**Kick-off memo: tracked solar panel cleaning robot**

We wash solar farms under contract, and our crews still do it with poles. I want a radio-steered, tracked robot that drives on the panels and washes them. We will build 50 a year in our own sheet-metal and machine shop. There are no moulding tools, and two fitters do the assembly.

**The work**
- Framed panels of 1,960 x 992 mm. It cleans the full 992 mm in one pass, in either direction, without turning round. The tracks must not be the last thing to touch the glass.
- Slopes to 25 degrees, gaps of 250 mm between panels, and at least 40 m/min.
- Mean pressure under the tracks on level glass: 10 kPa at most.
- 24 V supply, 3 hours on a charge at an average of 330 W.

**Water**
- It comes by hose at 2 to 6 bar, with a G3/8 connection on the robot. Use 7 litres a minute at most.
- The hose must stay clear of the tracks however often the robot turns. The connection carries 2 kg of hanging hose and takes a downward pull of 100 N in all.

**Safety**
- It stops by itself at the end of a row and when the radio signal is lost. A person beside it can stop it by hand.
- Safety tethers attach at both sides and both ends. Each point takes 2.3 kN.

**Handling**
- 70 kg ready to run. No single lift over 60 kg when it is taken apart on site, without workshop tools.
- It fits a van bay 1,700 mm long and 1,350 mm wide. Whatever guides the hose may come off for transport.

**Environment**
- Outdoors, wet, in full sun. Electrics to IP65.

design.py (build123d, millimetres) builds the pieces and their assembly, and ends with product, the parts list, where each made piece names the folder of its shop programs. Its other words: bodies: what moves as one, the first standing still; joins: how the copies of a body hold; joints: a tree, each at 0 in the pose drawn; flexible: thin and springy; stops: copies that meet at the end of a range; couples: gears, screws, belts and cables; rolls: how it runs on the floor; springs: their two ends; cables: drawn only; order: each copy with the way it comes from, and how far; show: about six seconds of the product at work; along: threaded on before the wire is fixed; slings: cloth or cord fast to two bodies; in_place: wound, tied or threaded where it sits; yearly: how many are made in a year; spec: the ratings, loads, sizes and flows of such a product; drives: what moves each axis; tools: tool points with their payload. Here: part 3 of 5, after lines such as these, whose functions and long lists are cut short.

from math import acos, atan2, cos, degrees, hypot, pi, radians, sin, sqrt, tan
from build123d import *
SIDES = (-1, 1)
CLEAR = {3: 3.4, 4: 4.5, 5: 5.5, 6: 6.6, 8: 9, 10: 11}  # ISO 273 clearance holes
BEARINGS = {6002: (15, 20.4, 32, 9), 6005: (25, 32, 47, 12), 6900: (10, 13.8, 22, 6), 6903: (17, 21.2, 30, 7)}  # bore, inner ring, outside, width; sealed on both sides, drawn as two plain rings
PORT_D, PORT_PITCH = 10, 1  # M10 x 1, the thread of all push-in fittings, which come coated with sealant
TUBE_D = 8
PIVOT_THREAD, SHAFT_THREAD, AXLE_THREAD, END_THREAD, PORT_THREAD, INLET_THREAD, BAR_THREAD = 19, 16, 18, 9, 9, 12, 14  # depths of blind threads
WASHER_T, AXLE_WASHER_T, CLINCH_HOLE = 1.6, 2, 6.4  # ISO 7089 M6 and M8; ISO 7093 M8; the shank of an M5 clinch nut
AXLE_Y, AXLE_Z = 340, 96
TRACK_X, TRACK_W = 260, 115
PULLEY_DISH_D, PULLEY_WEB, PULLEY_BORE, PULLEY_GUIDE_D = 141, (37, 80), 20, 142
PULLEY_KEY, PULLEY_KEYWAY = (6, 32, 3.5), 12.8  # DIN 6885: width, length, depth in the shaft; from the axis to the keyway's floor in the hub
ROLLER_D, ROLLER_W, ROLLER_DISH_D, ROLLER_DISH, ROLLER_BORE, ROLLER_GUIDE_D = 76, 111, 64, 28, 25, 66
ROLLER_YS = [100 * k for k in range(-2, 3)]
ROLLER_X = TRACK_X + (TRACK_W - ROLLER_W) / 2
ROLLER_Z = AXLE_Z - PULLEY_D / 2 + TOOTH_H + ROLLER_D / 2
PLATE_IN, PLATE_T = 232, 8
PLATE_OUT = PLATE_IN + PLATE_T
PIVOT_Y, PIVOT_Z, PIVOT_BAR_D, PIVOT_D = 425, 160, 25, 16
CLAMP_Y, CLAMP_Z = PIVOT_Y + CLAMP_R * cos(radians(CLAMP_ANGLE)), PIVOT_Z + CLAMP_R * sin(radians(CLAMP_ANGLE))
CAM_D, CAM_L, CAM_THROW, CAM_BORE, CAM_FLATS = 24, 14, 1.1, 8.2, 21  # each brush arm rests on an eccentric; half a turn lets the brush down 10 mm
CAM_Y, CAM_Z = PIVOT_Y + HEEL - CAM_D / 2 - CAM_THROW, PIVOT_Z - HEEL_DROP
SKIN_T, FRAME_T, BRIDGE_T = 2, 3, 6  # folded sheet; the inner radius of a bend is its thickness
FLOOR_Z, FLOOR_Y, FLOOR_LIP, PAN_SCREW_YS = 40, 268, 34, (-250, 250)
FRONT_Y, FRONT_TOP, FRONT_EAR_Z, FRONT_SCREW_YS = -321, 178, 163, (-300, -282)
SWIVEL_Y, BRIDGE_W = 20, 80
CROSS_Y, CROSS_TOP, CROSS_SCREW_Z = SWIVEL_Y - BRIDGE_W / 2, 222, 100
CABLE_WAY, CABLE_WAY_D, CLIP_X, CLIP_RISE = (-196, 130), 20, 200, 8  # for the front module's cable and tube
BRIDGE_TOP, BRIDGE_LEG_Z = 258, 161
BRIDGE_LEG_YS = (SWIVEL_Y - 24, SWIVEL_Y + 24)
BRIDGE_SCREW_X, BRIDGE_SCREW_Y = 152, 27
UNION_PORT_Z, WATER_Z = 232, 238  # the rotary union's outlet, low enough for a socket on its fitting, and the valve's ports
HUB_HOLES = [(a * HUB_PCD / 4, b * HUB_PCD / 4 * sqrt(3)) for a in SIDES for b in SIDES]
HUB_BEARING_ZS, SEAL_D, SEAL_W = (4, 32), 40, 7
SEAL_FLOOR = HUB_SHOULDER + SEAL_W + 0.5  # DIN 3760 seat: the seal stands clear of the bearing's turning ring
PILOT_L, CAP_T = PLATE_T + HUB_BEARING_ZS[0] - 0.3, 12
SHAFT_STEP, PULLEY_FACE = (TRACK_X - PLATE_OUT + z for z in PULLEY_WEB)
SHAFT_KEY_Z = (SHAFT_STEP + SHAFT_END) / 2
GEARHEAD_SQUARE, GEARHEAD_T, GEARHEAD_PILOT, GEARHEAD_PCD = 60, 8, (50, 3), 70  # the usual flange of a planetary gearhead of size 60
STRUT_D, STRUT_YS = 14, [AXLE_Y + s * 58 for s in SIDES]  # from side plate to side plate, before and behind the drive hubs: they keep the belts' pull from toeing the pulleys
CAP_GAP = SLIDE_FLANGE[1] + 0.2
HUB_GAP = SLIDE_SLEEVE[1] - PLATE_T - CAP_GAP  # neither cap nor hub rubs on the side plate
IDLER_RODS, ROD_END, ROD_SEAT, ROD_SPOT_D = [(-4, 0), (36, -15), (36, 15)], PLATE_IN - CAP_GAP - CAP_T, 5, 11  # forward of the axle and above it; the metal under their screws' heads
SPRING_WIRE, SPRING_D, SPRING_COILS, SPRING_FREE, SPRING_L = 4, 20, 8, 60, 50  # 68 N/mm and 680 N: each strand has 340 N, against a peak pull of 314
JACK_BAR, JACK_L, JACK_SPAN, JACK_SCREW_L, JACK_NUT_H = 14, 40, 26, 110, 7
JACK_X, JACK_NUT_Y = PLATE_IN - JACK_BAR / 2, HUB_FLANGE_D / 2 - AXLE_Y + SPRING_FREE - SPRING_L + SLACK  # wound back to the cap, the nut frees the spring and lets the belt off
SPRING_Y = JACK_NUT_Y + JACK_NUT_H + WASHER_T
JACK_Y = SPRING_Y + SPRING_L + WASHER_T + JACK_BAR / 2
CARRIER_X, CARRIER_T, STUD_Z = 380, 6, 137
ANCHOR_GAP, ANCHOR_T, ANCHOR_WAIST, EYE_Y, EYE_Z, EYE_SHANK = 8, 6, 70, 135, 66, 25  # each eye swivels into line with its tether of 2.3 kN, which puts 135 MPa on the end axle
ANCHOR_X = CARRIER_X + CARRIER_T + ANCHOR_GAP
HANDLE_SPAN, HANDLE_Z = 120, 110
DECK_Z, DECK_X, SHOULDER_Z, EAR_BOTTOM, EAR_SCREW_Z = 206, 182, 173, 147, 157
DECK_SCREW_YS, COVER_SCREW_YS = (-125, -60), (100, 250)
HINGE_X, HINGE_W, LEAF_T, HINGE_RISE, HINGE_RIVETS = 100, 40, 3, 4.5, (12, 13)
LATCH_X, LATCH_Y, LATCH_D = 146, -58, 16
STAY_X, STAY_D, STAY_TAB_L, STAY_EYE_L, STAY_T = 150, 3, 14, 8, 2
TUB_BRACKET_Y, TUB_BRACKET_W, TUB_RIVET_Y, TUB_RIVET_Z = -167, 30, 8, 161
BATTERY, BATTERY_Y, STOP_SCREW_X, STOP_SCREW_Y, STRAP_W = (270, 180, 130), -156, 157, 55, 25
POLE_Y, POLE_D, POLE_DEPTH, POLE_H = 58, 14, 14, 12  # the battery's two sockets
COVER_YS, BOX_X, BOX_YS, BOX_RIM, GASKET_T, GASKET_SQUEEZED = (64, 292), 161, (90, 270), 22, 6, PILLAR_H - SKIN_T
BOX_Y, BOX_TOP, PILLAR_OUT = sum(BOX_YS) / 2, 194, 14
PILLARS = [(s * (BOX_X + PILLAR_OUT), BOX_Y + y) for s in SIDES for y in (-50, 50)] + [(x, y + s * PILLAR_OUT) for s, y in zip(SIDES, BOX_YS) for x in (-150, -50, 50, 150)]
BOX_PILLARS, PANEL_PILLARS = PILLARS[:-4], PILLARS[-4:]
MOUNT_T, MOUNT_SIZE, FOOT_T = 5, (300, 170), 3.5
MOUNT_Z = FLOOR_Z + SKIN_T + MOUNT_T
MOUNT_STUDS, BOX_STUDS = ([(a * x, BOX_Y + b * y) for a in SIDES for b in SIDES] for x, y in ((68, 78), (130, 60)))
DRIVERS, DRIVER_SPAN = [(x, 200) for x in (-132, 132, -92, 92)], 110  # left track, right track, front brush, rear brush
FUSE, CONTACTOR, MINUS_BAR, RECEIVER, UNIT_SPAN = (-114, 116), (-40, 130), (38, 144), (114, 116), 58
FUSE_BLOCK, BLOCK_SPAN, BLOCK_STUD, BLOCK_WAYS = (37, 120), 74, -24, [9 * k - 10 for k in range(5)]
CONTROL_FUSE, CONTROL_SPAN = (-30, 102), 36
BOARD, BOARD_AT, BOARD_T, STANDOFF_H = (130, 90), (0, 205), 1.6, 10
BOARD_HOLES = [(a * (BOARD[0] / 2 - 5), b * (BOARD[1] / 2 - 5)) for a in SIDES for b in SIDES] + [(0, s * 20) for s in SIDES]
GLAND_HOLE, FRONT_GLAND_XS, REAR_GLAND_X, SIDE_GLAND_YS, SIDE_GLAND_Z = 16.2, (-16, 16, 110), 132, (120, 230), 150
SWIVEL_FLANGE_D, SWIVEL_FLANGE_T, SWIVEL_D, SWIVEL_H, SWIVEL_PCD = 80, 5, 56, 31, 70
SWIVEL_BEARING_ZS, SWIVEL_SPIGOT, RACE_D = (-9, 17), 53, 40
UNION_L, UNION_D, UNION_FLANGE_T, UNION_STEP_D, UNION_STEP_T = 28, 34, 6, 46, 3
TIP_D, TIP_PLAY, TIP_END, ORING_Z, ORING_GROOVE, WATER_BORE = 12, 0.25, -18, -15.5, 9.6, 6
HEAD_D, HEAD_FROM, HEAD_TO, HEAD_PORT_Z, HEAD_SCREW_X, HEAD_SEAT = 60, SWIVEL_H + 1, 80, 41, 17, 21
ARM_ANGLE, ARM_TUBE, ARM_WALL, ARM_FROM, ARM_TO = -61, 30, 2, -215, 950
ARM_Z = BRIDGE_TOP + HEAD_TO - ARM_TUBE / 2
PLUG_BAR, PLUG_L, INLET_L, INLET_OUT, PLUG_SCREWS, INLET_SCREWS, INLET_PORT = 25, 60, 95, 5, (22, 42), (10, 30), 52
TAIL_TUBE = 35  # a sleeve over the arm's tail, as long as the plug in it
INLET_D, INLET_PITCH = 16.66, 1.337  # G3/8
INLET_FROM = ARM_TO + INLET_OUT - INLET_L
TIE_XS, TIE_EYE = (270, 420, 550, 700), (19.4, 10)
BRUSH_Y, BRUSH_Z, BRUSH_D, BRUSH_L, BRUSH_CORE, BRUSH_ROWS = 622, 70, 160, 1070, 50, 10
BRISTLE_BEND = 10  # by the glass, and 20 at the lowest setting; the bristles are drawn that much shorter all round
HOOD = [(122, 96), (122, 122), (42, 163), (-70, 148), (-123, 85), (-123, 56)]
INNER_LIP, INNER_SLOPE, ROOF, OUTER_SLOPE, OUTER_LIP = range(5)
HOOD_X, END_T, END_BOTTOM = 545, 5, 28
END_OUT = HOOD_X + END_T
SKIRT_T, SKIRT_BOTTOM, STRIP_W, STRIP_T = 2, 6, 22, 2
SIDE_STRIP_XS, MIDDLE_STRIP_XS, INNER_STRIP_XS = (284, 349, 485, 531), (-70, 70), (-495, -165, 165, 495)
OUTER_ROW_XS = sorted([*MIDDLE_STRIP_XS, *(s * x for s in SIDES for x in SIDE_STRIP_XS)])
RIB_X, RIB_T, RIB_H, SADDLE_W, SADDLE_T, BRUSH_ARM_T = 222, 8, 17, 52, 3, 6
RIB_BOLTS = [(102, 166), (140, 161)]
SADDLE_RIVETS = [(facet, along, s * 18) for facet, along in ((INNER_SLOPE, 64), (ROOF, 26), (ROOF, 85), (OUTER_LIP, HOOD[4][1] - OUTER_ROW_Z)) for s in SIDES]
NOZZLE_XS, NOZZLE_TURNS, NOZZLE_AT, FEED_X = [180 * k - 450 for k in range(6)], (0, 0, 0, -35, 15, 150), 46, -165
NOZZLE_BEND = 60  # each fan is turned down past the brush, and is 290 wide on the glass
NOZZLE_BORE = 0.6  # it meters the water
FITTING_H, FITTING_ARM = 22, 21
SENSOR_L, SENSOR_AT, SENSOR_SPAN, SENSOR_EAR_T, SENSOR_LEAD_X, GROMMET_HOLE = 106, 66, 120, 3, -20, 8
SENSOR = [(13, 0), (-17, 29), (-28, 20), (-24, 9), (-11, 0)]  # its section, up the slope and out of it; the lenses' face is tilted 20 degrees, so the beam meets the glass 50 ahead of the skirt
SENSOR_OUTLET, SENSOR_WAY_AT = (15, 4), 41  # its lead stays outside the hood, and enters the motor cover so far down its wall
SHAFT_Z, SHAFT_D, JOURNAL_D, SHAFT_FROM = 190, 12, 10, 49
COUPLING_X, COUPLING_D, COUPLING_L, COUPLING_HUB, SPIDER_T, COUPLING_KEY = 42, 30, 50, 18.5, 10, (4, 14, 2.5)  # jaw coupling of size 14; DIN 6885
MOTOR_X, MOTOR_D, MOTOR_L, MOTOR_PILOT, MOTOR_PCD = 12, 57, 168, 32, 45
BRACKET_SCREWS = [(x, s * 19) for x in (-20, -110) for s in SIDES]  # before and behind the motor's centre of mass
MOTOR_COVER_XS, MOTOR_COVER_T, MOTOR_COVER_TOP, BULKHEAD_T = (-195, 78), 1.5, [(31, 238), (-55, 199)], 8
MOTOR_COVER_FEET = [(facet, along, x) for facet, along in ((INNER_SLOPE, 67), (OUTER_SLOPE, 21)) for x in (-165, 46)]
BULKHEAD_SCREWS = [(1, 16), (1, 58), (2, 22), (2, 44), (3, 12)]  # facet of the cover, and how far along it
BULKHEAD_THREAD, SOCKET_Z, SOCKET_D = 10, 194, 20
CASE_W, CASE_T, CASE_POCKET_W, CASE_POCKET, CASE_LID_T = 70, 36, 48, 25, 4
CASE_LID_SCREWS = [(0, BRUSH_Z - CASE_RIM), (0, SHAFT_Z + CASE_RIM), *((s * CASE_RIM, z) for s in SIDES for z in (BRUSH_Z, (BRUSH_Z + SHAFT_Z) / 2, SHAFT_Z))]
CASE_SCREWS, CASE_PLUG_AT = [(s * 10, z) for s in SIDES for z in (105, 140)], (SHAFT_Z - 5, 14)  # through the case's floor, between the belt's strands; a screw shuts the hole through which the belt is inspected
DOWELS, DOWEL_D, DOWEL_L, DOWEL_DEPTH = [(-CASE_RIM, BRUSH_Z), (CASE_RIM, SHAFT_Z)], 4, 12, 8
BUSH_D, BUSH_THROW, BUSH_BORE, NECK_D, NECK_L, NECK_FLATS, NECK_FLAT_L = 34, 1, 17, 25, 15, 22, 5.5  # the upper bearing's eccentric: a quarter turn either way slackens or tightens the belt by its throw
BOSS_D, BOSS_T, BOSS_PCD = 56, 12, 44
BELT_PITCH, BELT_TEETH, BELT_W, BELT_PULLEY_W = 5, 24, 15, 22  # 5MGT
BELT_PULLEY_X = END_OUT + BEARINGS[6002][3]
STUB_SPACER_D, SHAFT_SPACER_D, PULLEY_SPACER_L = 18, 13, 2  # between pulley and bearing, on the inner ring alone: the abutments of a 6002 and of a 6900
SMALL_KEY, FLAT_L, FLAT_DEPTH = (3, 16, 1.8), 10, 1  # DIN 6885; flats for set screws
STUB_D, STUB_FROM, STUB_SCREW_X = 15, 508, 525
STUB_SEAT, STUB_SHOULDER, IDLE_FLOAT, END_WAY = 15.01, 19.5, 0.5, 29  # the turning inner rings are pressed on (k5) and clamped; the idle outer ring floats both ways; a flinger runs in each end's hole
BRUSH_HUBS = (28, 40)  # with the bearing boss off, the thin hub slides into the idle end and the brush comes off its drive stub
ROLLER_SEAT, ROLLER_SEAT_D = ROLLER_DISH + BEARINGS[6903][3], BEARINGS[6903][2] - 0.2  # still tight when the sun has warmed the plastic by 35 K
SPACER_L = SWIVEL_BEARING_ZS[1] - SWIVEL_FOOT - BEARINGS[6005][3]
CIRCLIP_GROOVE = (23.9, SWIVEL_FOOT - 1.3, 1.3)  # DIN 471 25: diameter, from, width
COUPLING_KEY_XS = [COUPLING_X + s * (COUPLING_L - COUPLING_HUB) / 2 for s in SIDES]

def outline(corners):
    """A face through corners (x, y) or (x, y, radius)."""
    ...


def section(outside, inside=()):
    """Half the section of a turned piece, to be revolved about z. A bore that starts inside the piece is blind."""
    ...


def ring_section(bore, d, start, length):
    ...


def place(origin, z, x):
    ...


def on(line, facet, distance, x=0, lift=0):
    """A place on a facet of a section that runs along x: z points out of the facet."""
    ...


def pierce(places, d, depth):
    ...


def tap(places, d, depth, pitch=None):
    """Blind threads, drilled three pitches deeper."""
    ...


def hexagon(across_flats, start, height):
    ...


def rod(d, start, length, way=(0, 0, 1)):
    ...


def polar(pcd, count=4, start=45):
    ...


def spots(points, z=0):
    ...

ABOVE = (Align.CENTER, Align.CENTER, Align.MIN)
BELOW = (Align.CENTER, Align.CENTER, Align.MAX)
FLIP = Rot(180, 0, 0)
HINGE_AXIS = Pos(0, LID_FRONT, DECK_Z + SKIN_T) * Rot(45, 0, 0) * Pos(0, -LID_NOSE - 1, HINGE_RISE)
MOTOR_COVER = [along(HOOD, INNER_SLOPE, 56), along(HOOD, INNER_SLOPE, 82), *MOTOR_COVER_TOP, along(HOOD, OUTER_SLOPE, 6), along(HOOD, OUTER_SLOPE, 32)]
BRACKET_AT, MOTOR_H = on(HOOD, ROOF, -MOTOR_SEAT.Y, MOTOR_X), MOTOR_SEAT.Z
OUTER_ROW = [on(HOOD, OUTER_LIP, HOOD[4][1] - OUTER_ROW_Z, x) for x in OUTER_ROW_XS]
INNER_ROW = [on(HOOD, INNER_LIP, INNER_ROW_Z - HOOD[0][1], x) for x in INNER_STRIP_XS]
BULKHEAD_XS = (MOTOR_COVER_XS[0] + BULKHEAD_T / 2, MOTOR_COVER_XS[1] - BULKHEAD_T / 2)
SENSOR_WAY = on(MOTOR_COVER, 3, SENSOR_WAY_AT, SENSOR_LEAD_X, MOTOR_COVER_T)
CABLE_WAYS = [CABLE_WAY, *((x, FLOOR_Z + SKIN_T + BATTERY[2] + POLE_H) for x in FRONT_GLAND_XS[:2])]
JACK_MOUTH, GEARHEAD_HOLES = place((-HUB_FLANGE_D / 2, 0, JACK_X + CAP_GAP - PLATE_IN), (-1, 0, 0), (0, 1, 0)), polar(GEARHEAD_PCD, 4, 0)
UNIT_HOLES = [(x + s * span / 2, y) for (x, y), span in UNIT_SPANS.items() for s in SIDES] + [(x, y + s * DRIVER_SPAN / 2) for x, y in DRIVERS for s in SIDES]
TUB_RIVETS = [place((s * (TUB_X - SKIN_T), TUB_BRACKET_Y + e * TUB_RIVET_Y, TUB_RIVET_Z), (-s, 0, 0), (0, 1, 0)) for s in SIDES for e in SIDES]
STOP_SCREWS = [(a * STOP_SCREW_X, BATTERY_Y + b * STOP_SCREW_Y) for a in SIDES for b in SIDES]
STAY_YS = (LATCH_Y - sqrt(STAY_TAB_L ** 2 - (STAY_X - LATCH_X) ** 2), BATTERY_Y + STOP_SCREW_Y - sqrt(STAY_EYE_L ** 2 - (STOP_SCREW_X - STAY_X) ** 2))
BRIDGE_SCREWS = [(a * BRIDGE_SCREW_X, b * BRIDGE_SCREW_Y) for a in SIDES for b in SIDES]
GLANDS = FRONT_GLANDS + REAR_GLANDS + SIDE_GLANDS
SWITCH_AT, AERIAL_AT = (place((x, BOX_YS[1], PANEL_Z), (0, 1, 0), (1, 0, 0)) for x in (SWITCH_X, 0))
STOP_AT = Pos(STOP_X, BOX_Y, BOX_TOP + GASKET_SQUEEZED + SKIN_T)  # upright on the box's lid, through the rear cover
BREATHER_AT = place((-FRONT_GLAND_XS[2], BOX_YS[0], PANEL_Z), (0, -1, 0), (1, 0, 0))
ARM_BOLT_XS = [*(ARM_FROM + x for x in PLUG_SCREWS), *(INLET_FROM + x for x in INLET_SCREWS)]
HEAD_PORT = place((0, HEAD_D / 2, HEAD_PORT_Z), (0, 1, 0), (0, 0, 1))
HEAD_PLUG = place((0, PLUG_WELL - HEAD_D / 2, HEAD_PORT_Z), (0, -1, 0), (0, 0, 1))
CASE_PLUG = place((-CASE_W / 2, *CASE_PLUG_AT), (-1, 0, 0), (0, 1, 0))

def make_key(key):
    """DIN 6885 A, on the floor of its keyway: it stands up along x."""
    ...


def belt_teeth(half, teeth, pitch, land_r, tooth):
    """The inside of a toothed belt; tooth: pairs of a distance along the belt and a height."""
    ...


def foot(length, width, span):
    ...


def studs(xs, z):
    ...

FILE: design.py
def make_fuse_holder():
    with BuildPart() as holder:
        foot(UNIT_SPAN + 10, 24, UNIT_SPAN)
        Box(46, 24, 16, align=ABOVE)
        with Locations((0, 0, 16)):
            Box(16, 12, 7, align=ABOVE)
        studs((-15, 15), 16)
    return holder.part


def make_fuse_block():
    with BuildPart() as block:
        foot(BLOCK_SPAN + 10, 22, BLOCK_SPAN)
        Box(BLOCK_SPAN - 10, 22, 16, align=ABOVE)
        with Locations([(x, -4, 16) for x in BLOCK_WAYS]):
            Box(4, 11, 8, align=ABOVE)
        studs((BLOCK_STUD,), 16)
    return block.part


def make_control_fuse():
    with BuildPart() as holder:
        foot(CONTROL_SPAN + 10, 12, CONTROL_SPAN)
        Box(CONTROL_SPAN - 10, 12, 16, align=ABOVE)
        with Locations((0, 0, 16)):
            Box(11, 4, 8, align=ABOVE)
    return holder.part


def make_contactor():
    with BuildPart() as contactor:
        foot(UNIT_SPAN + 10, 30, UNIT_SPAN)
        Cylinder(21, 48, align=ABOVE)
        studs((-11, 11), 48)
    return contactor.part


def make_bus_bar():
    with BuildPart() as bar:
        foot(UNIT_SPAN + 10, 18, UNIT_SPAN)
        Box(48, 18, 14, align=ABOVE)
        studs((-16, 0, 16), 14)
    return bar.part


def make_receiver():
    with BuildPart() as receiver:
        foot(UNIT_SPAN + 10, 20, UNIT_SPAN)
        Box(48, 30, 18, align=ABOVE)
    return receiver.part


def make_standoff():
    with BuildPart() as standoff:
        add([hexagon(5.5, 0, STANDOFF_H), rod(3, (0, 0, -4), 4)])
        add(rod(3, (0, 0, STANDOFF_H - 7), 7), mode=Mode.SUBTRACT)
    return standoff.part


def make_main_switch():
    with BuildPart() as switch:
        Box(46, 46, 36, align=BELOW)
        revolve(section([(22, 0), (22, 16, 1)], [(10, 2), (10, 16)]), Axis.Z)
    return switch.part


def make_switch_key():
    with BuildPart() as key:
        add(rod(10, (0, 0, 2), 32))
        with Locations((0, 0, 30)):  # its wing stands clear behind the rear cover
            Box(42, 10, 14, align=ABOVE)
        fillet(key.edges().filter_by(Axis.Y).group_by(Axis.Z)[-1], 5)
    return key.part


def make_stop_button():
    with BuildPart() as button:
        revolve(section([(19, -42), (19, -16), (22, -16), (22, 0), (30, 0), (30, 8), (18, 8), (18, 16), (40, 16), (40, 28, 5)]), Axis.Z)
    return button.part


def make_aerial():
    with BuildPart() as aerial:
        revolve(section([(6, -10), (6, 0), (11, 0), (11, 12), (9, 14), (8, 48, 2)]), Axis.Z)
    return aerial.part


def make_breather():
    with BuildPart() as breather:
        add([rod(12, (0, 0, -9), 9), hexagon(17, 0, 6)])
    return breather.part


# ---- Bought water parts
def make_fitting(arms, stem=PORT_D):
    """A push-in fitting for 8 mm tube on a threaded stem; arms: the directions of its sockets."""
    centre = Vector(0, 0, FITTING_H if arms else 0)
    with BuildPart() as fitting:
        add([rod(stem, (0, 0, -8 if stem == PORT_D else -10), 10), hexagon(14, 0, 6)])
        if arms:
            add(rod(11, (0, 0, 0), FITTING_H + 5.5))
        for way in arms or [(0, 0, 1)]:
            add([rod(13, centre, FITTING_ARM - 3, way), rod(14.5, centre + Vector(way) * (FITTING_ARM - 9), 6, way), rod(12, centre + Vector(way) * (FITTING_ARM - 3), 3, way)])
        for way in arms or [(0, 0, 1)]:
            add([rod(WATER_BORE - 1, centre, FITTING_ARM, way), rod(TUBE_D + 0.1, centre + Vector(way) * 8, FITTING_ARM, way)], mode=Mode.SUBTRACT)
        if stem == PORT_D:
            add(rod(WATER_BORE, (0, 0, -8), centre.Z + 11), mode=Mode.SUBTRACT)
    return fitting.part


def make_nozzle():
    """The jet strikes a sloping face, and leaves it as a fan toward +y."""
    with BuildPart() as nozzle:
        add([hexagon(13, 0, 9), rod(9, (0, 0, 9), 6)])
        add([rod(PORT_D, (0, 0, 0), 7.5), rod(NOZZLE_BORE, (0, 0, 0), 10.2)], mode=Mode.SUBTRACT)
        extrude(Plane.YZ * outline([(-1.5, 10), (6, 10), (6, 10 + 7.5 / tan(radians(NOZZLE_BEND)))]), 5, both=True, mode=Mode.SUBTRACT)
    return nozzle.part


def make_valve():
    port_z = WATER_Z - CROSS_TOP - BRIDGE_T
    with BuildPart() as valve:
        Box(20, 2 * BRIDGE_SCREW_Y + 14, 2, align=ABOVE)
        pierce([Pos(0, s * BRIDGE_SCREW_Y) for s in SIDES], CLEAR[5], 2)
        revolve(section([(42, 0), (42, 26, 2)]), Axis.Z)
        add(rod(18, (-22, 0, port_z), 44, (1, 0, 0)))
        add([rod(WATER_BORE, (-22, 0, port_z), 44, (1, 0, 0)), *(rod(PORT_D, (s * 12, 0, port_z), 10, (s, 0, 0)) for s in SIDES)], mode=Mode.SUBTRACT)
    return valve.part


def make_hose_coupling():
    with BuildPart() as coupling:
        revolve(section([(INLET_D, -10), (INLET_D, 0), (28, 0), (28, 8, 1), (20, 8), (20, 11), (27, 11, 1), (25, 34, 1), (17, 34), (17, 48, 1), (13, 48), (13, 62, 1)], [(9, -10), (9, 62)]), Axis.Z)
    return coupling.part


def make_cable_tie():
    with BuildPart() as tie:
        with BuildSketch(Plane.YZ):
            RectangleRounded(ARM_TUBE + 2.4, ARM_TUBE + 2.4, 1.2)
            with Locations(TIE_EYE):
                Circle(TUBE_D / 2 + 1.3)
                Circle(TUBE_D / 2 + 0.1, mode=Mode.SUBTRACT)
            Rectangle(ARM_TUBE, ARM_TUBE, mode=Mode.SUBTRACT)
        extrude(amount=2.4, both=True)
    return tie.part


# ---- Bought parts of the brush modules
def make_brush():
    """Nylon tufts in helical rows on an aluminium tube, which grows with the hood, with a hub at each end."""
    rows, tip = [], BRUSH_D / 2 - BRISTLE_BEND
    for k in range(BRUSH_ROWS):
        rows += [(r * cos(2 * pi * (k + f) / BRUSH_ROWS), r * sin(2 * pi * (k + f) / BRUSH_ROWS)) for r, f in ((BRUSH_CORE / 2, -0.22), (tip, -0.16), (tip, 0.16), (BRUSH_CORE / 2, 0.22))]
    tufted = BRUSH_L / 2 - 20
    with BuildPart() as brush:
        add(Solid.extrude_linear_with_rotation(Pos(0, 0, -tufted) * outline(rows), (0, 0, -tufted), (0, 0, 2 * tufted), 360))
        for s, hub in zip(SIDES, BRUSH_HUBS):
            add(rod(hub, (0, 0, s * tufted), 20, (0, 0, s)))
            add([rod(STUB_D, (0, 0, s * (STUB_FROM - 2)), 50, (0, 0, s)), rod(6, (0, 0, s * STUB_SCREW_X), 21, (1, 0, 0))], mode=Mode.SUBTRACT)
    return brush.part


def make_brush_gearmotor():
    """From the face back: planetary gearhead, brushless motor with Hall sensors."""
    with BuildPart() as motor:
        revolve(section([(MOTOR_D, -MOTOR_L, 3), (MOTOR_D, 12 - MOTOR_L), (MOTOR_D - 2, 12 - MOTOR_L), (MOTOR_D - 2, -68), (MOTOR_D, -68), (MOTOR_D, -56), (MOTOR_D - 1, -56), (MOTOR_D - 1, 0, 1), (MOTOR_PILOT, 0), (MOTOR_PILOT, 2.5, 0.5)],
                        [(SHAFT_D + 0.1, -20), (SHAFT_D + 0.1, 2.5)]), Axis.Z)
        tap(spots(polar(MOTOR_PCD)), 5, 9)
    return motor.part


def make_brush_output():
    width, length, depth = COUPLING_KEY
    with BuildPart() as output:
        revolve(section([(SHAFT_D, -19.9), (SHAFT_D, 2 * COUPLING_X - SHAFT_FROM - MOTOR_X, 0.5)]), Axis.Z)
        add(Pos(SHAFT_D / 2 - depth, 0, COUPLING_KEY_XS[0] - MOTOR_X) * make_key(COUPLING_KEY))
    return output.part


def jaws(count):
    """The sections of a coupling's jaws, each 50 degrees wide."""
    return [outline([polar(d, 1, 45 + 360 * k / count + turn)[0] for d, turn in ((14, -25), (40, -25), (40, 25), (14, 25))]) for k in range(count)]


def make_coupling():
    """One hub of the jaw coupling, from its outer face."""
    width, _, depth = COUPLING_KEY
    with BuildPart() as hub:
        with BuildSketch(Plane.XY.offset(COUPLING_HUB)):
            add(jaws(2))
            Circle(COUPLING_D / 2, mode=Mode.INTERSECT)
        extrude(amount=COUPLING_L - 2 * COUPLING_HUB - 1)
        revolve(ring_section(SHAFT_D + 0.02, COUPLING_D, 0, COUPLING_HUB), Axis.Z)
        Box(SHAFT_D / 2 + width - depth + 0.3, width + 0.02, COUPLING_HUB, align=(Align.MIN, Align.CENTER, Align.MIN), mode=Mode.SUBTRACT)
        add(rod(4, (0, 0, COUPLING_HUB / 2), COUPLING_D, (1, 0, 0)), mode=Mode.SUBTRACT)
    return hub.part


def make_spider():
    with BuildPart() as spider:
        with BuildSketch():
            Circle(COUPLING_D / 2)
            add(jaws(4), mode=Mode.SUBTRACT)
        extrude(amount=SPIDER_T / 2, both=True)
    return spider.part


def make_belt_pulley():
    d = BELT_TEETH * BELT_PITCH / pi - 1.14
    with BuildPart() as pulley:
        with BuildSketch(Plane.XY.offset(4)):
            Circle(d / 2)
            with PolarLocations(d / 2 - 0.5, BELT_TEETH):
                Circle(1.6, mode=Mode.SUBTRACT)
        extrude(amount=BELT_PULLEY_W - 5)
        add([rod(16.6, (0, 0, PULLEY_SPACER_L), 3 - PULLEY_SPACER_L), rod(d + 6, (0, 0, 3), 1), rod(d + 6, (0, 0, BELT_PULLEY_W - 1), 1)])
        Hole(JOURNAL_D / 2, BELT_PULLEY_W)
        with Locations((JOURNAL_D / 4 + 0.7, 0)):
            Box(JOURNAL_D / 2 + 1.4, SMALL_KEY[0] + 0.02, BELT_PULLEY_W, align=ABOVE, mode=Mode.SUBTRACT)
    return pulley.part


def make_brush_belt():
    land = BELT_TEETH * BELT_PITCH / (2 * pi) - 0.53
    with BuildPart() as belt:
        with BuildSketch():
            SlotCenterToCenter(SHAFT_Z - BRUSH_Z, 2 * land + 3.4)
            add(belt_teeth((SHAFT_Z - BRUSH_Z) / 2, BELT_TEETH, BELT_PITCH, land, [(-1.45, 0), (-0.8, 1.85), (0.8, 1.85), (1.45, 0)]), mode=Mode.SUBTRACT)
        extrude(amount=BELT_W)
    return belt.part


def make_edge_sensor():
    with BuildPart() as sensor:
        extrude(Plane.YZ * outline([(y, z, 2) if z else (y, z) for y, z in SENSOR]), SENSOR_L / 2, both=True)
        pierce([on(SENSOR, 2, 6, s * 8) for s in SIDES], 6, 1)  # lenses
        add(rod(6, (SENSOR_LEAD_X, *SENSOR_OUTLET), SENSOR_OUTLET[0], (0, -1, 0)))
        with BuildSketch():
            SlotCenterToCenter(SENSOR_SPAN, 14)
            with Locations([(s * SENSOR_SPAN / 2, 0) for s in SIDES]):
                Circle(CLEAR[4] / 2, mode=Mode.SUBTRACT)
        extrude(amount=SENSOR_EAR_T)
    return sensor.part


def make_socket():
    with BuildPart() as socket:
        revolve(section([(SOCKET_D, -18), (SOCKET_D, 0), (26, 0), (26, 3)], [(15, -8), (15, 3)]), Axis.Z)
    return socket.part


def make_plug():
    with BuildPart() as plug:
        revolve(section([(14.95, -7), (14.95, 3), (24, 3), (24, 9, 1), (20, 9), (20, 25, 3)]), Axis.Z)
        add(rod(15, (0, 0, 16), 28, (1, 0, 0)))
    return plug.part


# ---- Where the copies stand
def outward(side, x, y, z):
    return place((side * x, y, z), (side, 0, 0), (0, side, 0))


def inward(side, x, y, z):
    return place((side * x, y, z), (-side, 0, 0), (0, -side, 0))


def upright(side, x, t):
    """For a plate that is drawn in y and z, and reaches from x outward."""
    return place((x if side > 0 else -x - t, 0, 0), (1, 0, 0), (0, 1, 0))


def raised(places, z):
    return [p * Pos(0, 0, z) for p in places]


def behind(places, z):
    return [p * Pos(0, 0, -z) * FLIP for p in places]


def twice(*places):
    return [module * p for module in MODULES for p in places]


MODULES = [Rot(0, 0, turn) * Pos(0, -BRUSH_Y) for turn in (0, 180)]  # front, rear
HUBS = [outward(s, PLATE_OUT, y, AXLE_Z) for s in SIDES for y in (AXLE_Y, -AXLE_Y)]  # left drive, left idler, right drive, right idler
DRIVES, IDLERS = HUBS[::2], HUBS[1::2]
HUB_FACES = [p * Pos(0, 0, HUB_GAP * (k % 2)) for k, p in enumerate(HUBS)]
IDLER_CAPS = [p * Rot(0, 0, turn) for p, turn in zip(raised(IDLERS, -PLATE_T - CAP_GAP), (0, 180))]
SLIDES = [p * Pos(x, y) for p in IDLERS for x, y in HUB_HOLES]
SPRINGS = [place((s * JACK_X, SPRING_Y, AXLE_Z), (0, 1, 0), (1, 0, 0)) for s in SIDES]
GEARHEADS = raised(DRIVES, -PLATE_T - CAP_T)
ROLLERS = [outward(s, ROLLER_X, y, ROLLER_Z) for s in SIDES for y in ROLLER_YS]
ROLLER_BEARINGS = [p * Pos(0, 0, z) for p in ROLLERS for z in (ROLLER_DISH, ROLLER_W - ROLLER_SEAT)]
HUB_BEARINGS = [p * Pos(0, 0, z) for p in HUB_FACES for z in HUB_BEARING_ZS]
CLAMPS = [inward(s, PLATE_IN - BRUSH_ARM_T, e * CLAMP_Y, CLAMP_Z) for e in SIDES for s in SIDES]
CAMS = [place((s * PLATE_IN, e * CAM_Y, CAM_Z), (-s, 0, 0), (0, e, 0)) for e in SIDES for s in SIDES]
AXLE_ENDS = [inward(s, PLATE_IN - SKIN_T, y, ROLLER_Z) for s in SIDES for y in ROLLER_YS] + [inward(s, PLATE_IN - FRAME_T, 0, STUD_Z) for s in SIDES]
TUB_EARS = [outward(s, PLATE_OUT, TUB_BRACKET_Y, EAR_SCREW_Z) for s in SIDES]
EYES = [outward(s, ANCHOR_X + ANCHOR_T, e * EYE_Y, EYE_Z) for s in SIDES for e in SIDES]
EARS = [outward(s, PLATE_OUT, y, EAR_SCREW_Z) for ys in (DECK_SCREW_YS, COVER_SCREW_YS) for s in SIDES for y in ys]
HINGES = [HINGE_AXIS * Pos(s * HINGE_X, 0) for s in SIDES]
LATCHES = [Pos(s * LATCH_X, LATCH_Y, DECK_Z + SKIN_T) for s in SIDES]
STAY_TABS = [place((s * LATCH_X, LATCH_Y, DECK_Z), (0, 0, -1), (s * (STAY_X - LATCH_X), STAY_YS[0] - LATCH_Y, 0)) for s in SIDES]
STAY_EYES = [place((x, y, FLOOR_Z + 2 * SKIN_T), (0, 0, 1), (s * STAY_X - x, STAY_YS[1] - y, 0)) for s, (x, y) in zip(SIDES, STOP_SCREWS[1::2])]
BATTERY_AT = Pos(0, BATTERY_Y, FLOOR_Z + SKIN_T)
BOARD_PLACE = Pos(*BOARD_AT, MOUNT_Z + STANDOFF_H)
SWIVEL = Pos(0, SWIVEL_Y, BRIDGE_TOP)
HEAD = SWIVEL * Rot(0, 0, ARM_ANGLE)
ARM = Pos(0, SWIVEL_Y, ARM_Z) * Rot(0, 0, ARM_ANGLE)
PLUG_Y = ARM_WALL + (PLUG_BAR - ARM_TUBE) / 2
ARM_BOLTS = [ARM * place((x, -ARM_TUBE / 2 - (ARM_WALL if x < 0 else 0), 0), (0, -1, 0), (1, 0, 0)) for x in ARM_BOLT_XS]
HEAD_ELBOW = HEAD * HEAD_PORT
INLET_ELBOW = ARM * place((INLET_FROM + INLET_PORT, PLUG_Y + PLUG_BAR / 2, 0), (0, 1, 0), (-1, 0, 0))
VALVE_TEE = outward(1, BRIDGE_SCREW_X + 22, SWIVEL_Y, WATER_Z)
STRAIGHTS = [outward(1, UNION_D / 2, SWIVEL_Y, UNION_PORT_Z), inward(1, BRIDGE_SCREW_X - 22, SWIVEL_Y, WATER_Z)]
NOZZLES = [on(HOOD, OUTER_SLOPE, NOZZLE_AT, x) * Rot(0, 0, turn) for x, turn in zip(NOZZLE_XS, NOZZLE_TURNS)]
FEED, SENSOR_PLACE = on(HOOD, OUTER_SLOPE, NOZZLE_AT, FEED_X), on(HOOD, OUTER_SLOPE, SENSOR_AT)
COVER_FEET = [on(HOOD, *foot) for foot in MOTOR_COVER_FEET]
SENSOR_EARS = [SENSOR_PLACE * Pos(s * SENSOR_SPAN / 2, 0) for s in SIDES]
BRACKET_FEET = [BRACKET_AT * p for p in spots(BRACKET_SCREWS)]
CASE_AT = upright(1, END_OUT, CASE_T)
RIB_BOLT_AT = [inward(s, RIB_X - RIB_T / 2, y, z) for s in SIDES for y, z in RIB_BOLTS]
MOTOR_AT = BRACKET_AT * place((0, 0, MOTOR_H), (1, 0, 0), (0, 0, 1))
SOCKET_AT = place((MOTOR_COVER_XS[0], 0, SOCKET_Z), (-1, 0, 0), (0, 1, 0))
LOW, IDLE = (lambda x, way=way: place((way * x, 0, BRUSH_Z), (way, 0, 0), (0, 0, -1)) for way in (1, -1))
HIGH = lambda x: place((x, 0, SHAFT_Z), (1, 0, 0), (0, 0, 1))
BELT_PULLEYS = [LOW(BELT_PULLEY_X), HIGH(BELT_PULLEY_X)]
RADIAL = Rot(0, 90, 0)

PLACES = {
    "Floor pan": [Pos()],
    "Side plate": [upright(s, PLATE_IN, PLATE_T) for s in SIDES],
    "Frame insert": [outward(s, PLATE_OUT, e * y, z) for s in SIDES for e in SIDES for y, z in ((CLAMP_Y, CLAMP_Z), (CAM_Y, CAM_Z))],
    "Pan screw": [inward(s, PLATE_IN - SKIN_T, y, ROLLER_Z) for s in SIDES for y in PAN_SCREW_YS],
    "Front member": [Pos()],
    "Cross member": [Pos()],
    "Frame grommet": [place((x, CROSS_Y, z), (0, -1, 0), (1, 0, 0)) for x, z in CABLE_WAYS],
    "Edge clip": [Pos(s * CLIP_X, FRONT_Y + FRAME_T / 2, FRONT_TOP) for s in SIDES],
    "Frame screw": [inward(s, PLATE_IN - FRAME_T, y, z) for s in SIDES for y, z in [*((y, FRONT_EAR_Z) for y in FRONT_SCREW_YS), (0, CROSS_SCREW_Z)]],
    "Pivot bar": [outward(1, 0, e * PIVOT_Y, PIVOT_Z) for e in SIDES],
    "Pivot screw": [outward(s, PLATE_OUT, e * PIVOT_Y, PIVOT_Z) for e in SIDES for s in SIDES],
    "Clamp washer": CLAMPS,
    "Clamp knob": raised(CLAMPS, WASHER_T),
    "Height cam": [p * Pos(CAM_THROW, 0) for p in CAMS],
    "Cam screw": raised(CAMS, CAM_L),
    "Hub": HUB_FACES,
    "Hub seal": raised(HUB_FACES, SEAL_FLOOR - SEAL_W),
    "Hub bearing inner": HUB_BEARINGS,
    "Hub bearing outer": HUB_BEARINGS,
    "Hub screw": behind([p * Pos(x, y) for p in DRIVES for x, y in HUB_HOLES], PLATE_T + CAP_T),
    "Idler bolt": behind(SLIDES, PLATE_T + CAP_GAP + CAP_T),
    "Slide bush": behind(SLIDES, PLATE_T),
    "Slide sleeve": behind(SLIDES, -HUB_GAP),

    "Hub strut": [outward(1, 0, y, AXLE_Z) for y in STRUT_YS],
    "Strut screw": [outward(s, PLATE_OUT, y, AXLE_Z) for s in SIDES for y in STRUT_YS],
    "Track shaft": DRIVES,
    "Idler shaft": IDLERS,
    "Motor flange": raised(DRIVES, -PLATE_T),
    "Track gearmotor": [p * Rot(0, 0, turn) for p, turn in zip(GEARHEADS, (90, 0))],
    "Track gearmotor output": GEARHEADS,
    "Gearhead screw": behind([p * Pos(x, y) for p in GEARHEADS for x, y in GEARHEAD_HOLES], GEARHEAD_T),
    "Idler cap": IDLER_CAPS,
    "Idler rod": [outward(1, 0, -AXLE_Y - y, AXLE_Z + z) for y, z in IDLER_RODS],
    "Rod screw": [cap * p for cap in IDLER_CAPS for p in spots(IDLER_RODS, ROD_SEAT - CAP_T)],
    "Jack block": [inward(s, PLATE_IN, JACK_Y, AXLE_Z) for s in SIDES],
    "Jack block screw": [inward(s, PLATE_IN - JACK_BAR, JACK_Y, AXLE_Z + e * JACK_SPAN / 2) for s in SIDES for e in SIDES],
    "Jack screw, thread lock": [cap * JACK_MOUTH * Pos(0, 0, JACK_SCREW_L - BAR_THREAD + 2) for cap in IDLER_CAPS],
    "Jack nut": behind(SPRINGS, WASHER_T),
    "Spring washer": [p * Pos(0, 0, z) for p in SPRINGS for z in (-WASHER_T, SPRING_L)],
    "Stop sleeve": SPRINGS,
    "Idler spring": SPRINGS,
    "Pulley key": [p * Pos(PULLEY_BORE / 2 - PULLEY_KEY[2], 0, SHAFT_KEY_Z) for p in HUBS],
    "Pulley hub": raised(HUBS, SHAFT_STEP),
    "Track pulley": raised(HUBS, TRACK_X - PLATE_OUT),
    "Pulley washer": raised(HUBS, PULLEY_FACE),
    "Pulley screw, thread lock": raised(HUBS, PULLEY_FACE + 3),
    "Track belt": [outward(s, TRACK_X, 0, AXLE_Z) for s in SIDES],
    "Roller": ROLLERS,
    "Roller axle": raised(ROLLERS, PLATE_OUT - ROLLER_X),
    "Roller spacer": raised(ROLLERS, ROLLER_SEAT),
    "Roller sleeve": raised(ROLLERS, ROLLER_W - ROLLER_DISH),
    "Roller bearing inner": ROLLER_BEARINGS,
    "Roller bearing outer": ROLLER_BEARINGS,
    "Carrier stud": [outward(s, PLATE_OUT, 0, STUD_Z) for s in SIDES],
    "Axle washer": AXLE_ENDS,
    "Axle screw": raised(AXLE_ENDS, AXLE_WASHER_T),
    "Carrier": [upright(s, CARRIER_X, CARRIER_T) for s in SIDES],
    "Carrier screw": [outward(s, CARRIER_X + CARRIER_T, y, z) for s in SIDES for y, z in ((ROLLER_YS[0], ROLLER_Z), (ROLLER_YS[-1], ROLLER_Z), (0, STUD_Z))],
    "Handle": [outward(s, CARRIER_X + CARRIER_T, 0, HANDLE_Z) for s in SIDES],
    "Handle screw": [inward(s, CARRIER_X, e * HANDLE_SPAN / 2, HANDLE_Z) for s in SIDES for e in SIDES],
    "Anchor spacer": [outward(s, CARRIER_X + CARRIER_T, y, ROLLER_Z) for s in SIDES for y in ROLLER_YS[1:-1]],
    "Anchor plate": [upright(s, ANCHOR_X, ANCHOR_T) for s in SIDES],
    "Anchor screw": [outward(s, ANCHOR_X + ANCHOR_T, y, ROLLER_Z) for s in SIDES for y in ROLLER_YS[1:-1]],
    "Eye bolt": EYES,
    "Eye ring": EYES,
    "Eye spacer": behind(EYES, ANCHOR_T),
    "Eye nut": behind(EYES, ANCHOR_T + ANCHOR_GAP + CARRIER_T),
    "Electronics box": [Pos()],
    "Switch panel": [Pos()],
    "Mounting plate": [Pos(0, 0, MOUNT_Z - MOUNT_T)],
    "Box stud": behind(spots(BOX_STUDS, FLOOR_Z), -SKIN_T),
    "Box nut": behind(spots(BOX_STUDS, FLOOR_Z), SKIN_T),
    "Mounting stud": spots(MOUNT_STUDS, FLOOR_Z),
    "Mounting nut": spots(MOUNT_STUDS, MOUNT_Z),
    "Box standoff": spots(BOX_PILLARS, BOX_TOP - SKIN_T),
    "Panel standoff": spots(PANEL_PILLARS, BOX_TOP - SKIN_T),
    "Motor driver": [Pos(x, y, MOUNT_Z) * Rot(0, 0, 90) for x, y in DRIVERS],
    "Fuse holder": spots([FUSE], MOUNT_Z),
    "Contactor": spots([CONTACTOR], MOUNT_Z),
    "Fuse block": spots([FUSE_BLOCK], MOUNT_Z),
    "Control fuse": spots([CONTROL_FUSE], MOUNT_Z),
    "Bus bar": spots([MINUS_BAR], MOUNT_Z),
    "Radio receiver": spots([RECEIVER], MOUNT_Z),
    "Unit screw": spots(UNIT_HOLES, MOUNT_Z + FOOT_T),
    "Standoff": [BOARD_PLACE * p for p in spots(BOARD_HOLES, -STANDOFF_H)],
    "Controller board": [BOARD_PLACE],
    "Board screw": [BOARD_PLACE * p for p in spots(BOARD_HOLES, BOARD_T)],
    "Gland": GLANDS,
    "Gland nut": behind(GLANDS, SKIN_T),
    "Main switch": raised([SWITCH_AT], -SKIN_T),
    "Switch key": raised([SWITCH_AT], -SKIN_T),
    "Emergency stop button": [STOP_AT],
    "Switch nut": [SWITCH_AT, *behind([STOP_AT], SKIN_T)],
    "Aerial": [AERIAL_AT],
    "Aerial nut": behind([AERIAL_AT], SKIN_T),
    "Breather vent": [BREATHER_AT],
    "Breather nut": behind([BREATHER_AT], SKIN_T),
    "Gasket": [Pos(0, 0, BOX_TOP)],
    "Box lid": [Pos(0, 0, BOX_TOP + GASKET_SQUEEZED)],
    "Box lid screw": spots(PILLARS, BOX_TOP + GASKET_SQUEEZED + SKIN_T),
    "Rear cover": [Pos()],
    "Battery tub": [Pos()],
    "Tub bracket": [Pos(0, TUB_BRACKET_Y) * Rot(0, 0, turn) for turn in (180, 0)],
    "Tub rivet": TUB_RIVETS,
    "Tub bracket nut": behind(TUB_EARS, PLATE_T + SKIN_T),
    "Tub bracket screw": TUB_EARS,
    "Battery stop": [BATTERY_AT * Rot(0, 0, turn) for turn in (180, 0)],
    "Stay eye": STAY_EYES,
    "Tub screw": spots(STOP_SCREWS[::2], FLOOR_Z + 2 * SKIN_T) + raised(STAY_EYES, STAY_T),
    "Tub nut": behind(spots(STOP_SCREWS, FLOOR_Z), SKIN_T),
    "Battery": [BATTERY_AT],
    "Battery strap": [BATTERY_AT],
    "Plus plug": [BATTERY_AT * Pos(FRONT_GLAND_XS[0], POLE_Y, BATTERY[2])],
    "Minus plug": [BATTERY_AT * Pos(FRONT_GLAND_XS[1], POLE_Y, BATTERY[2])],
    "Deck": [Pos()],
    "Ear nut": behind(EARS, PLATE_T + SKIN_T),
    "Ear screw": EARS,
    "Lid": [Pos()],
    "Hinge base": HINGES,
    "Hinge leaf": HINGES,
    "Hinge base rivet": [p * Pos(s * HINGE_RIVETS[0], -HINGE_RIVETS[1], LEAF_T - HINGE_RISE) for p in HINGES for s in SIDES],
    "Hinge leaf rivet": [p * Pos(s * HINGE_RIVETS[0], HINGE_RIVETS[1], LEAF_T - HINGE_RISE) for p in HINGES for s in SIDES],
    "Latch body": LATCHES,
    "Stay tab": STAY_TABS,
    "Lid stay": [Pos(s * STAY_X, 0) for s in SIDES],
    "Latch nut": behind(LATCHES, SKIN_T + STAY_T),
    "Latch knob": LATCHES,
    "Latch cam": LATCHES,
    "Latch screw": behind(LATCHES, 12.1),
    "Bridge": [Pos(0, SWIVEL_Y)],
    "Bridge leg screw": [inward(s, PLATE_IN - BRIDGE_T, y, BRIDGE_LEG_Z) for s in SIDES for y in BRIDGE_LEG_YS],
    "Bridge screw": [Pos(x, SWIVEL_Y + y, CROSS_TOP + BRIDGE_T + (2 if x > 0 else 0)) for x, y in BRIDGE_SCREWS],
    "Bridge nut": behind([Pos(x, SWIVEL_Y + y, CROSS_TOP) for x, y in BRIDGE_SCREWS], FRAME_T),
    "Water valve": [Pos(BRIDGE_SCREW_X, SWIVEL_Y, CROSS_TOP + BRIDGE_T)],
    "Valve tee": [VALVE_TEE],
    "Straight fitting": STRAIGHTS,
    "Swivel housing": [SWIVEL],
    "Swivel bearing inner": [SWIVEL * Pos(0, 0, z) for z in SWIVEL_BEARING_ZS],
    "Swivel bearing outer": [SWIVEL * Pos(0, 0, z) for z in SWIVEL_BEARING_ZS],
    "Swivel spacer": raised([SWIVEL], SWIVEL_BEARING_ZS[1] - SPACER_L),
    "Swivel circlip": raised([SWIVEL], CIRCLIP_GROOVE[1] + 0.05),
    "Swivel O-ring": raised([SWIVEL], ORING_Z),
    "Union cap": [SWIVEL],
    "Swivel screw": [SWIVEL * p for p in spots(polar(SWIVEL_PCD), SWIVEL_FLANGE_T)],
    "Swivel head": [HEAD],
    "Head plug": [HEAD * HEAD_PLUG],
    "Head screw": [ARM * place((s * HEAD_SCREW_X, -HEAD_SEAT, 0), (0, -1, 0), (1, 0, 0)) for s in SIDES],
    "Hose arm": [ARM],
    "Tail plug": [ARM * Pos(ARM_FROM, PLUG_Y)],
    "Tail sleeve": [ARM * Pos(ARM_FROM, (TAIL_TUBE - ARM_TUBE) / 2 - ARM_WALL)],
    "Inlet block": [ARM * Pos(INLET_FROM, PLUG_Y)],
    "Arm washer": ARM_BOLTS,
    "Arm bolt, thread lock": raised(ARM_BOLTS, WASHER_T),
    "Arm elbow": [HEAD_ELBOW, INLET_ELBOW],
    "Hose coupling": [ARM * place((INLET_FROM + INLET_L, PLUG_Y, 0), (1, 0, 0), (0, 1, 0))],
    "Cable tie": [ARM * Pos(x, 0) for x in TIE_XS],
    "Brush arm": twice(*(Pos(0, BRUSH_Y - PIVOT_Y, PIVOT_Z) * upright(s, PLATE_IN - BRUSH_ARM_T, BRUSH_ARM_T) for s in SIDES)),
    "Hood": twice(Pos()),
    "Idle end": twice(upright(-1, HOOD_X, END_T)),
    "Drive end": twice(upright(1, HOOD_X, END_T)),
    "Saddle": twice(*(Pos(s * RIB_X, 0) for s in SIDES)),
    "Rib": twice(*(upright(s, RIB_X - RIB_T / 2, RIB_T) for s in SIDES)),
    "Saddle rivet": twice(*(on(HOOD, facet, distance, s * RIB_X + x, SADDLE_T) for s in SIDES for facet, distance, x in SADDLE_RIVETS)),
    "Rib washer": twice(*RIB_BOLT_AT),
    "Rib nut washer": twice(*behind(RIB_BOLT_AT, RIB_T + BRUSH_ARM_T)),
    "Rib bolt": twice(*raised(RIB_BOLT_AT, WASHER_T)),
    "Rib nut": twice(*behind(RIB_BOLT_AT, RIB_T + BRUSH_ARM_T + WASHER_T)),
    "Outer skirt": twice(OUTER_ROW[0] * Pos(-OUTER_ROW_XS[0], 0)),
    "Inner skirt": twice(INNER_ROW[0] * Pos(-INNER_STRIP_XS[0], 0) * Rot(0, 0, 180)),
    "Side strip": twice(*(OUTER_ROW[0] * Pos(-OUTER_ROW_XS[0], 0, SKIRT_T) * Rot(0, 0, turn) for turn in (180, 0))),
    "Middle strip": twice(OUTER_ROW[0] * Pos(-OUTER_ROW_XS[0], 0, SKIRT_T)),
    "Inner strip": twice(INNER_ROW[0] * Pos(-INNER_STRIP_XS[0], 0, SKIRT_T)),
    "Skirt screw": twice(*raised(OUTER_ROW + INNER_ROW, SKIRT_T + STRIP_T)),
    "Skirt nut": twice(*behind(OUTER_ROW + INNER_ROW, SKIN_T)),
    "Nozzle elbow": twice(NOZZLES[0], NOZZLES[-1]),
    "Nozzle tee": twice(*NOZZLES[1:-1]),
    "Nozzle": twice(*behind([on(HOOD, OUTER_SLOPE, NOZZLE_AT, x) for x in NOZZLE_XS], SKIN_T)),
    "Feed tee": twice(FEED),
    "Feed tee nut": twice(*behind([FEED], SKIN_T)),
    "Edge sensor": twice(SENSOR_PLACE),
    "Sensor screw": twice(*raised(SENSOR_EARS, SENSOR_EAR_T)),
    "Sensor nut": twice(*behind(SENSOR_EARS, SKIN_T)),
    "Grommet": twice(SENSOR_WAY),
    "Motor bracket": twice(BRACKET_AT * upright(1, 0, FRAME_T)),
    "Motor cradle": twice(BRACKET_AT),
    "Bracket screw": twice(*behind(BRACKET_FEET, SKIN_T)),
    "Bracket nut": twice(*raised(BRACKET_FEET, SKIN_T)),
    "Brush gearmotor": twice(MOTOR_AT),
    "Brush gearmotor output": twice(HIGH(MOTOR_X)),
    "Motor screw": twice(*(MOTOR_AT * p for p in spots(polar(MOTOR_PCD), FRAME_T))),
    "Shaft coupling": twice(HIGH(COUPLING_X - COUPLING_L / 2), HIGH(COUPLING_X + COUPLING_L / 2) * FLIP),
    "Coupling spider": twice(HIGH(COUPLING_X)),
    "Coupling key": twice(HIGH(COUPLING_KEY_XS[1]) * Pos(SHAFT_D / 2 - COUPLING_KEY[2], 0)),
    "Coupling set screw, thread lock": twice(*(HIGH(x) * RADIAL * Pos(0, 0, SHAFT_D / 2 - COUPLING_KEY[2] + COUPLING_KEY[0] + 6) for x in COUPLING_KEY_XS)),
    "Brush shaft": twice(HIGH(SHAFT_FROM)),
    "Shaft bearing inner": twice(HIGH(BELT_PULLEY_X - BEARINGS[6900][3])),
    "Shaft bearing outer": twice(HIGH(BELT_PULLEY_X - BEARINGS[6900][3])),
    "Roller brush": twice(LOW(0)),
    "Drive stub": twice(LOW(STUB_FROM)),
    "Idle stub": twice(IDLE(STUB_FROM)),
    "Brush set screw, thread lock": twice(LOW(STUB_SCREW_X) * RADIAL * Pos(0, 0, STUB_D / 2 - FLAT_DEPTH + 12)),
    "Idle set screw, thread lock": twice(IDLE(STUB_SCREW_X) * RADIAL * Pos(0, 0, STUB_D / 2 - FLAT_DEPTH + 8)),
    "Brush bearing inner": twice(LOW(END_OUT), IDLE(END_OUT + IDLE_FLOAT)),
    "Brush bearing outer": twice(LOW(END_OUT), IDLE(END_OUT + IDLE_FLOAT)),
    "Idle washer": twice(IDLE(BELT_PULLEY_X + IDLE_FLOAT)),
    "Idle end screw, thread lock": twice(IDLE(BELT_PULLEY_X + IDLE_FLOAT + WASHER_T)),
    "Bearing boss": twice(IDLE(END_OUT)),
    "Boss screw": twice(*(IDLE(END_OUT) * p for p in spots(polar(BOSS_PCD), BOSS_T))),
    "Belt case": twice(CASE_AT),
    "Case dowel": twice(*(CASE_AT * p for p in spots(DOWELS, DOWEL_DEPTH - DOWEL_L))),
    "Belt eccentric": twice(CASE_AT * Pos(BUSH_THROW, SHAFT_Z)),
    "Eccentric nut": twice(*behind([CASE_AT * Pos(BUSH_THROW, SHAFT_Z)], END_T)),
    "Case plug": twice(CASE_AT * CASE_PLUG),
    "Case lid": twice(upright(1, END_OUT + CASE_T, CASE_LID_T)),
    "Case screw": twice(*(CASE_AT * p for p in spots(CASE_SCREWS, CASE_T - CASE_POCKET))),
    "Case lid screw": twice(*(CASE_AT * p for p in spots(CASE_LID_SCREWS, CASE_T + CASE_LID_T))),
    "Stub spacer": twice(LOW(BELT_PULLEY_X)),
    "Shaft spacer": twice(HIGH(BELT_PULLEY_X)),
    "Belt pulley": twice(*BELT_PULLEYS),
    "Belt pulley key": twice(*(p * Pos(JOURNAL_D / 2 - SMALL_KEY[2], 0, BELT_PULLEY_W / 2) for p in BELT_PULLEYS)),
    "Belt pulley washer": twice(*raised(BELT_PULLEYS, BELT_PULLEY_W)),
    "Belt pulley screw, thread lock": twice(*raised(BELT_PULLEYS, BELT_PULLEY_W + 1.2)),
    "Brush belt": twice(place((BELT_PULLEY_X + 5, 0, (BRUSH_Z + SHAFT_Z) / 2), (1, 0, 0), (0, 0, 1))),
    "Motor cover": twice(Pos()),
    "Socket bulkhead": twice(Pos(BULKHEAD_XS[0], 0)),
    "Shaft bulkhead": twice(Pos(BULKHEAD_XS[1], 0)),
    "Bulkhead screw": twice(*(on(MOTOR_COVER, *screw, x, MOTOR_COVER_T) for x in BULKHEAD_XS for screw in BULKHEAD_SCREWS)),
    "Cover nut": twice(*behind(COVER_FEET, SKIN_T)),
    "Cover screw": twice(*raised(COVER_FEET, MOTOR_COVER_T)),
    "Module socket": twice(SOCKET_AT),
    "Socket nut": twice(*behind([SOCKET_AT], BULKHEAD_T)),
    "Module plug": twice(SOCKET_AT),
}


def copies(name, piece):
    return [p * piece for p in PLACES[name]]


# ---- Words for the product's lists
SHEET, BAR, STAINLESS, ACETAL = "aluminium 5052-H32", "aluminium 6061-T6", "stainless steel 304", "acetal (POM)"
GREY, COVER, STRIP, YELLOW, DARK = "#a9acb4 paint", "#979ba6 paint", "#92989e paint", "#fdd010 paint", "#2d2f34 paint"
CREAM, BLACK, SKIRT, STEEL, ALU = "#f3e8d6 plastic", "black plastic", "#b4b9ba rubber", "stainless steel", "aluminium"
TRACK_MOTOR = "brushless gear motor 24 V 200 W, 17.5 N m at 86 rpm, with planetary gearbox 35:1 of size 60, Hall sensor encoder and spring brake of 1.3 N m, IP65"
BRUSH_MOTOR = "brushless gear motor 24 V 150 W, 4.3 N m at 300 rpm, with planetary gearbox 10:1 and Hall sensor encoder, IP65"
EYE, COUPLING = "swivel eye bolt M10 x 25, ring 25 inside, 5 kN in any direction", "jaw coupling 30 x 50, 12.5 N m, bores 12 with keyways, polyurethane spider"
HINGE, LATCH, STAY = "offset hinge 40 x 42", "quarter-turn latch 16 mm with wing knob", "lanyard of polyester cord 3 x 450, with crimped rings for 5 and 16 mm"
ENDS, HANDS, CORNERS = ("front", "rear"), ("left", "right"), ("left drive", "left idler", "right drive", "right idler")
ROLLER_NAMES = [f"{hand} roller {k + 1}" for hand in HANDS for k in range(len(ROLLER_YS))]
CAM_NAMES = [f"{end} {hand} cam" for end in ENDS for hand in HANDS]
EYE_NAMES = [f"{hand} {end} eye" for hand in HANDS for end in ENDS]
SHAFTS = [f"{name} shaft-{k + 1}" for k in range(2) for name in ("Track", "Idler")]
UP, DOWN, AFT = [0, 0, 1], [0, 0, -1], [0, 1, 0]


def made(folder, material, finish):
    return {"folder": folder, "material": material, "finish": finish}


def standard(name):
    return {"bought": name, "finish": STEEL, "material": STAINLESS}


def unit(name, finish, material, grams, *threads):
    return {"bought": name, "finish": finish, "material": material, "grams": grams, **({"threads": list(threads)} if threads else {})}


def male(d, pitch, start, end, x=0, y=0):
    return {"male": True, "d": d, "pitch": pitch, "from": [x, y, start], "to": [x, y, end]}


def female(*sizes):
    return {**male(*sizes), "male": False}


def radial(d, pitch, start, end, z):
    return {"male": False, "d": d, "pitch": pitch, "from": [start, 0, z], "to": [end, 0, z]}


def fitting(shape):
    return unit(f"push-in {shape} for 8 mm tube, M10 x 1", STEEL, STAINLESS, 25, male(PORT_D, PORT_PITCH, 0, -8))


def share(k, n, *names):
    """The k-th of n equal shares of the copies of each piece."""
    return [f"{name}-{j + 1}" for name in names for j in range(k * len(PLACES[name]) // n, (k + 1) * len(PLACES[name]) // n)]


def every(*names):
    return share(0, 1, *names)


def pairs(first, second, how):
    """Joins each copy of the first piece to the copy of the second that it belongs to."""
    ones, others = every(first), every(second)
    return [[one, others[k * len(others) // len(ones)], how] for k, one in enumerate(ones)]


def rounded(vector):
    return [round(v, 4) + 0 for v in vector]


def place_of(copy):
    name, _, number = copy.rpartition("-")
    return PLACES[name][int(number) - 1]


def axis(copy, sense=1):
    return rounded(Plane(place_of(copy)).z_dir * sense)


def hinge(name, base, copy, **more):
    return {"name": name, "type": "hinge", "on": base, "moves": name, "at": rounded(place_of(copy).position), "axis": [1, 0, 0], **more}


def put(names, way, travel=60):
    return [{"put": list(names), "from": list(way), "travel": travel}]


def slide(names, sense=1, travel=60):
    """Each copy comes along its own axis; those that come the same way share a step."""
    ways = {}
    for copy in names:
        ways.setdefault(tuple(axis(copy, sense)), []).append(copy)
    return [step for way, some in ways.items() for step in put(some, way, travel)]


def group(name, first, *steps):
    return [{"group": name, "steps": [{"put": first}, *(step for some in steps for step in some)]}]


def bearing(kind, k):
    return [f"{kind} bearing inner-{k + 1}", f"{kind} bearing outer-{k + 1}"]


def hub_steps(k):
    hub, out = f"Hub-{k + 1}", axis(f"Hub-{k + 1}")
    back = axis(hub, -1)
    return group(f"hub {k + 1}", [hub], slide([f"Hub seal-{k + 1}"], -1, 80),
                 group(f"shaft {k + 1}", [SHAFTS[k]], put(bearing("Hub", 2 * k), back), put(bearing("Hub", 2 * k + 1), out, 100)),
                 put([f"@shaft {k + 1}"], back, 130))


def side_steps(k):
    out, back = [SIDES[k], 0, 0], [-SIDES[k], 0, 0]
    mine = lambda *names: share(k, 2, *names)
    return group(f"{HANDS[k]} side", mine("Side plate"), slide(mine("Frame insert"), 1, 20), hub_steps(2 * k), put([f"@hub {2 * k + 1}"], out),
                 group(f"{HANDS[k]} motor", mine("Motor flange"), put(mine("Track gearmotor", "Track gearmotor output"), back), slide(mine("Gearhead screw"))),
                 put([f"@{HANDS[k]} motor"], back), slide(mine("Hub screw")), slide(mine("Slide bush"), 1, 20), slide(mine("Slide sleeve"), 1, 20)) + put([f"@{HANDS[k]} side"], out, 260) + slide(mine("Pan screw"), 1, 30)


def idler_frame_steps():
    washers = every("Spring washer")
    return group("idler frame", ["Idler cap-1"], put(every("Idler rod"), [1, 0, 0]), put(["Idler cap-2"], [1, 0, 0]), slide(every("Rod screw")),
                 *(put(some, AFT, JACK_SCREW_L) for some in (every("Jack screw, thread lock"), every("Jack nut"), washers[::2], every("Stop sleeve"), every("Idler spring"), washers[1::2], every("Jack block"))),
                 ) + [{"put": ["@idler frame"], "path": [[20, 0, 0], [0, -200, 0]]}]


def idler_steps(k):
    return hub_steps(2 * k + 1) + put([f"@hub {2 * k + 2}"], [SIDES[k], 0, 0]) + slide(share(k, 2, "Idler bolt", "Jack block screw"))


def axle_screw(k):
    return slide([f"Axle washer-{k + 1}"], 1, 30) + slide([f"Axle screw-{k + 1}"], 1, 30)


def roller_steps(k):
    roller = f"Roller-{k + 1}"
    return group(ROLLER_NAMES[k], [roller], put(bearing("Roller", 2 * k), axis(roller, -1), 80), slide([f"Roller spacer-{k + 1}"], 1, 90),
                 put(bearing("Roller", 2 * k + 1), axis(roller), 80), slide([f"Roller axle-{k + 1}"], -1, 160), slide([f"Roller sleeve-{k + 1}"])) + put([f"@{ROLLER_NAMES[k]}"], axis(roller)) + axle_screw(k)


def pulley_steps(k):
    pulley = f"Track pulley-{k + 1}"
    return group(f"pulley {k + 1}", [pulley], slide([f"Pulley hub-{k + 1}"], -1, 90)) + put([f"@pulley {k + 1}"], axis(pulley), 120)


def carrier_steps(k):
    out = [SIDES[k], 0, 0]
    mine = lambda *names: share(k, 2, *names)
    return [*slide(mine("Carrier stud")), *axle_screw(len(ROLLERS) + k),
            *group(f"{HANDS[k]} carrier", mine("Carrier"), put(mine("Anchor spacer", "Eye spacer"), out), put(mine("Anchor plate"), out), slide(mine("Eye nut")), slide(mine("Eye bolt", "Eye ring")),
                   slide(mine("Handle")), slide(mine("Handle screw"))),
            *put([f"@{HANDS[k]} carrier"], out), *slide(mine("Carrier screw", "Anchor screw"))]
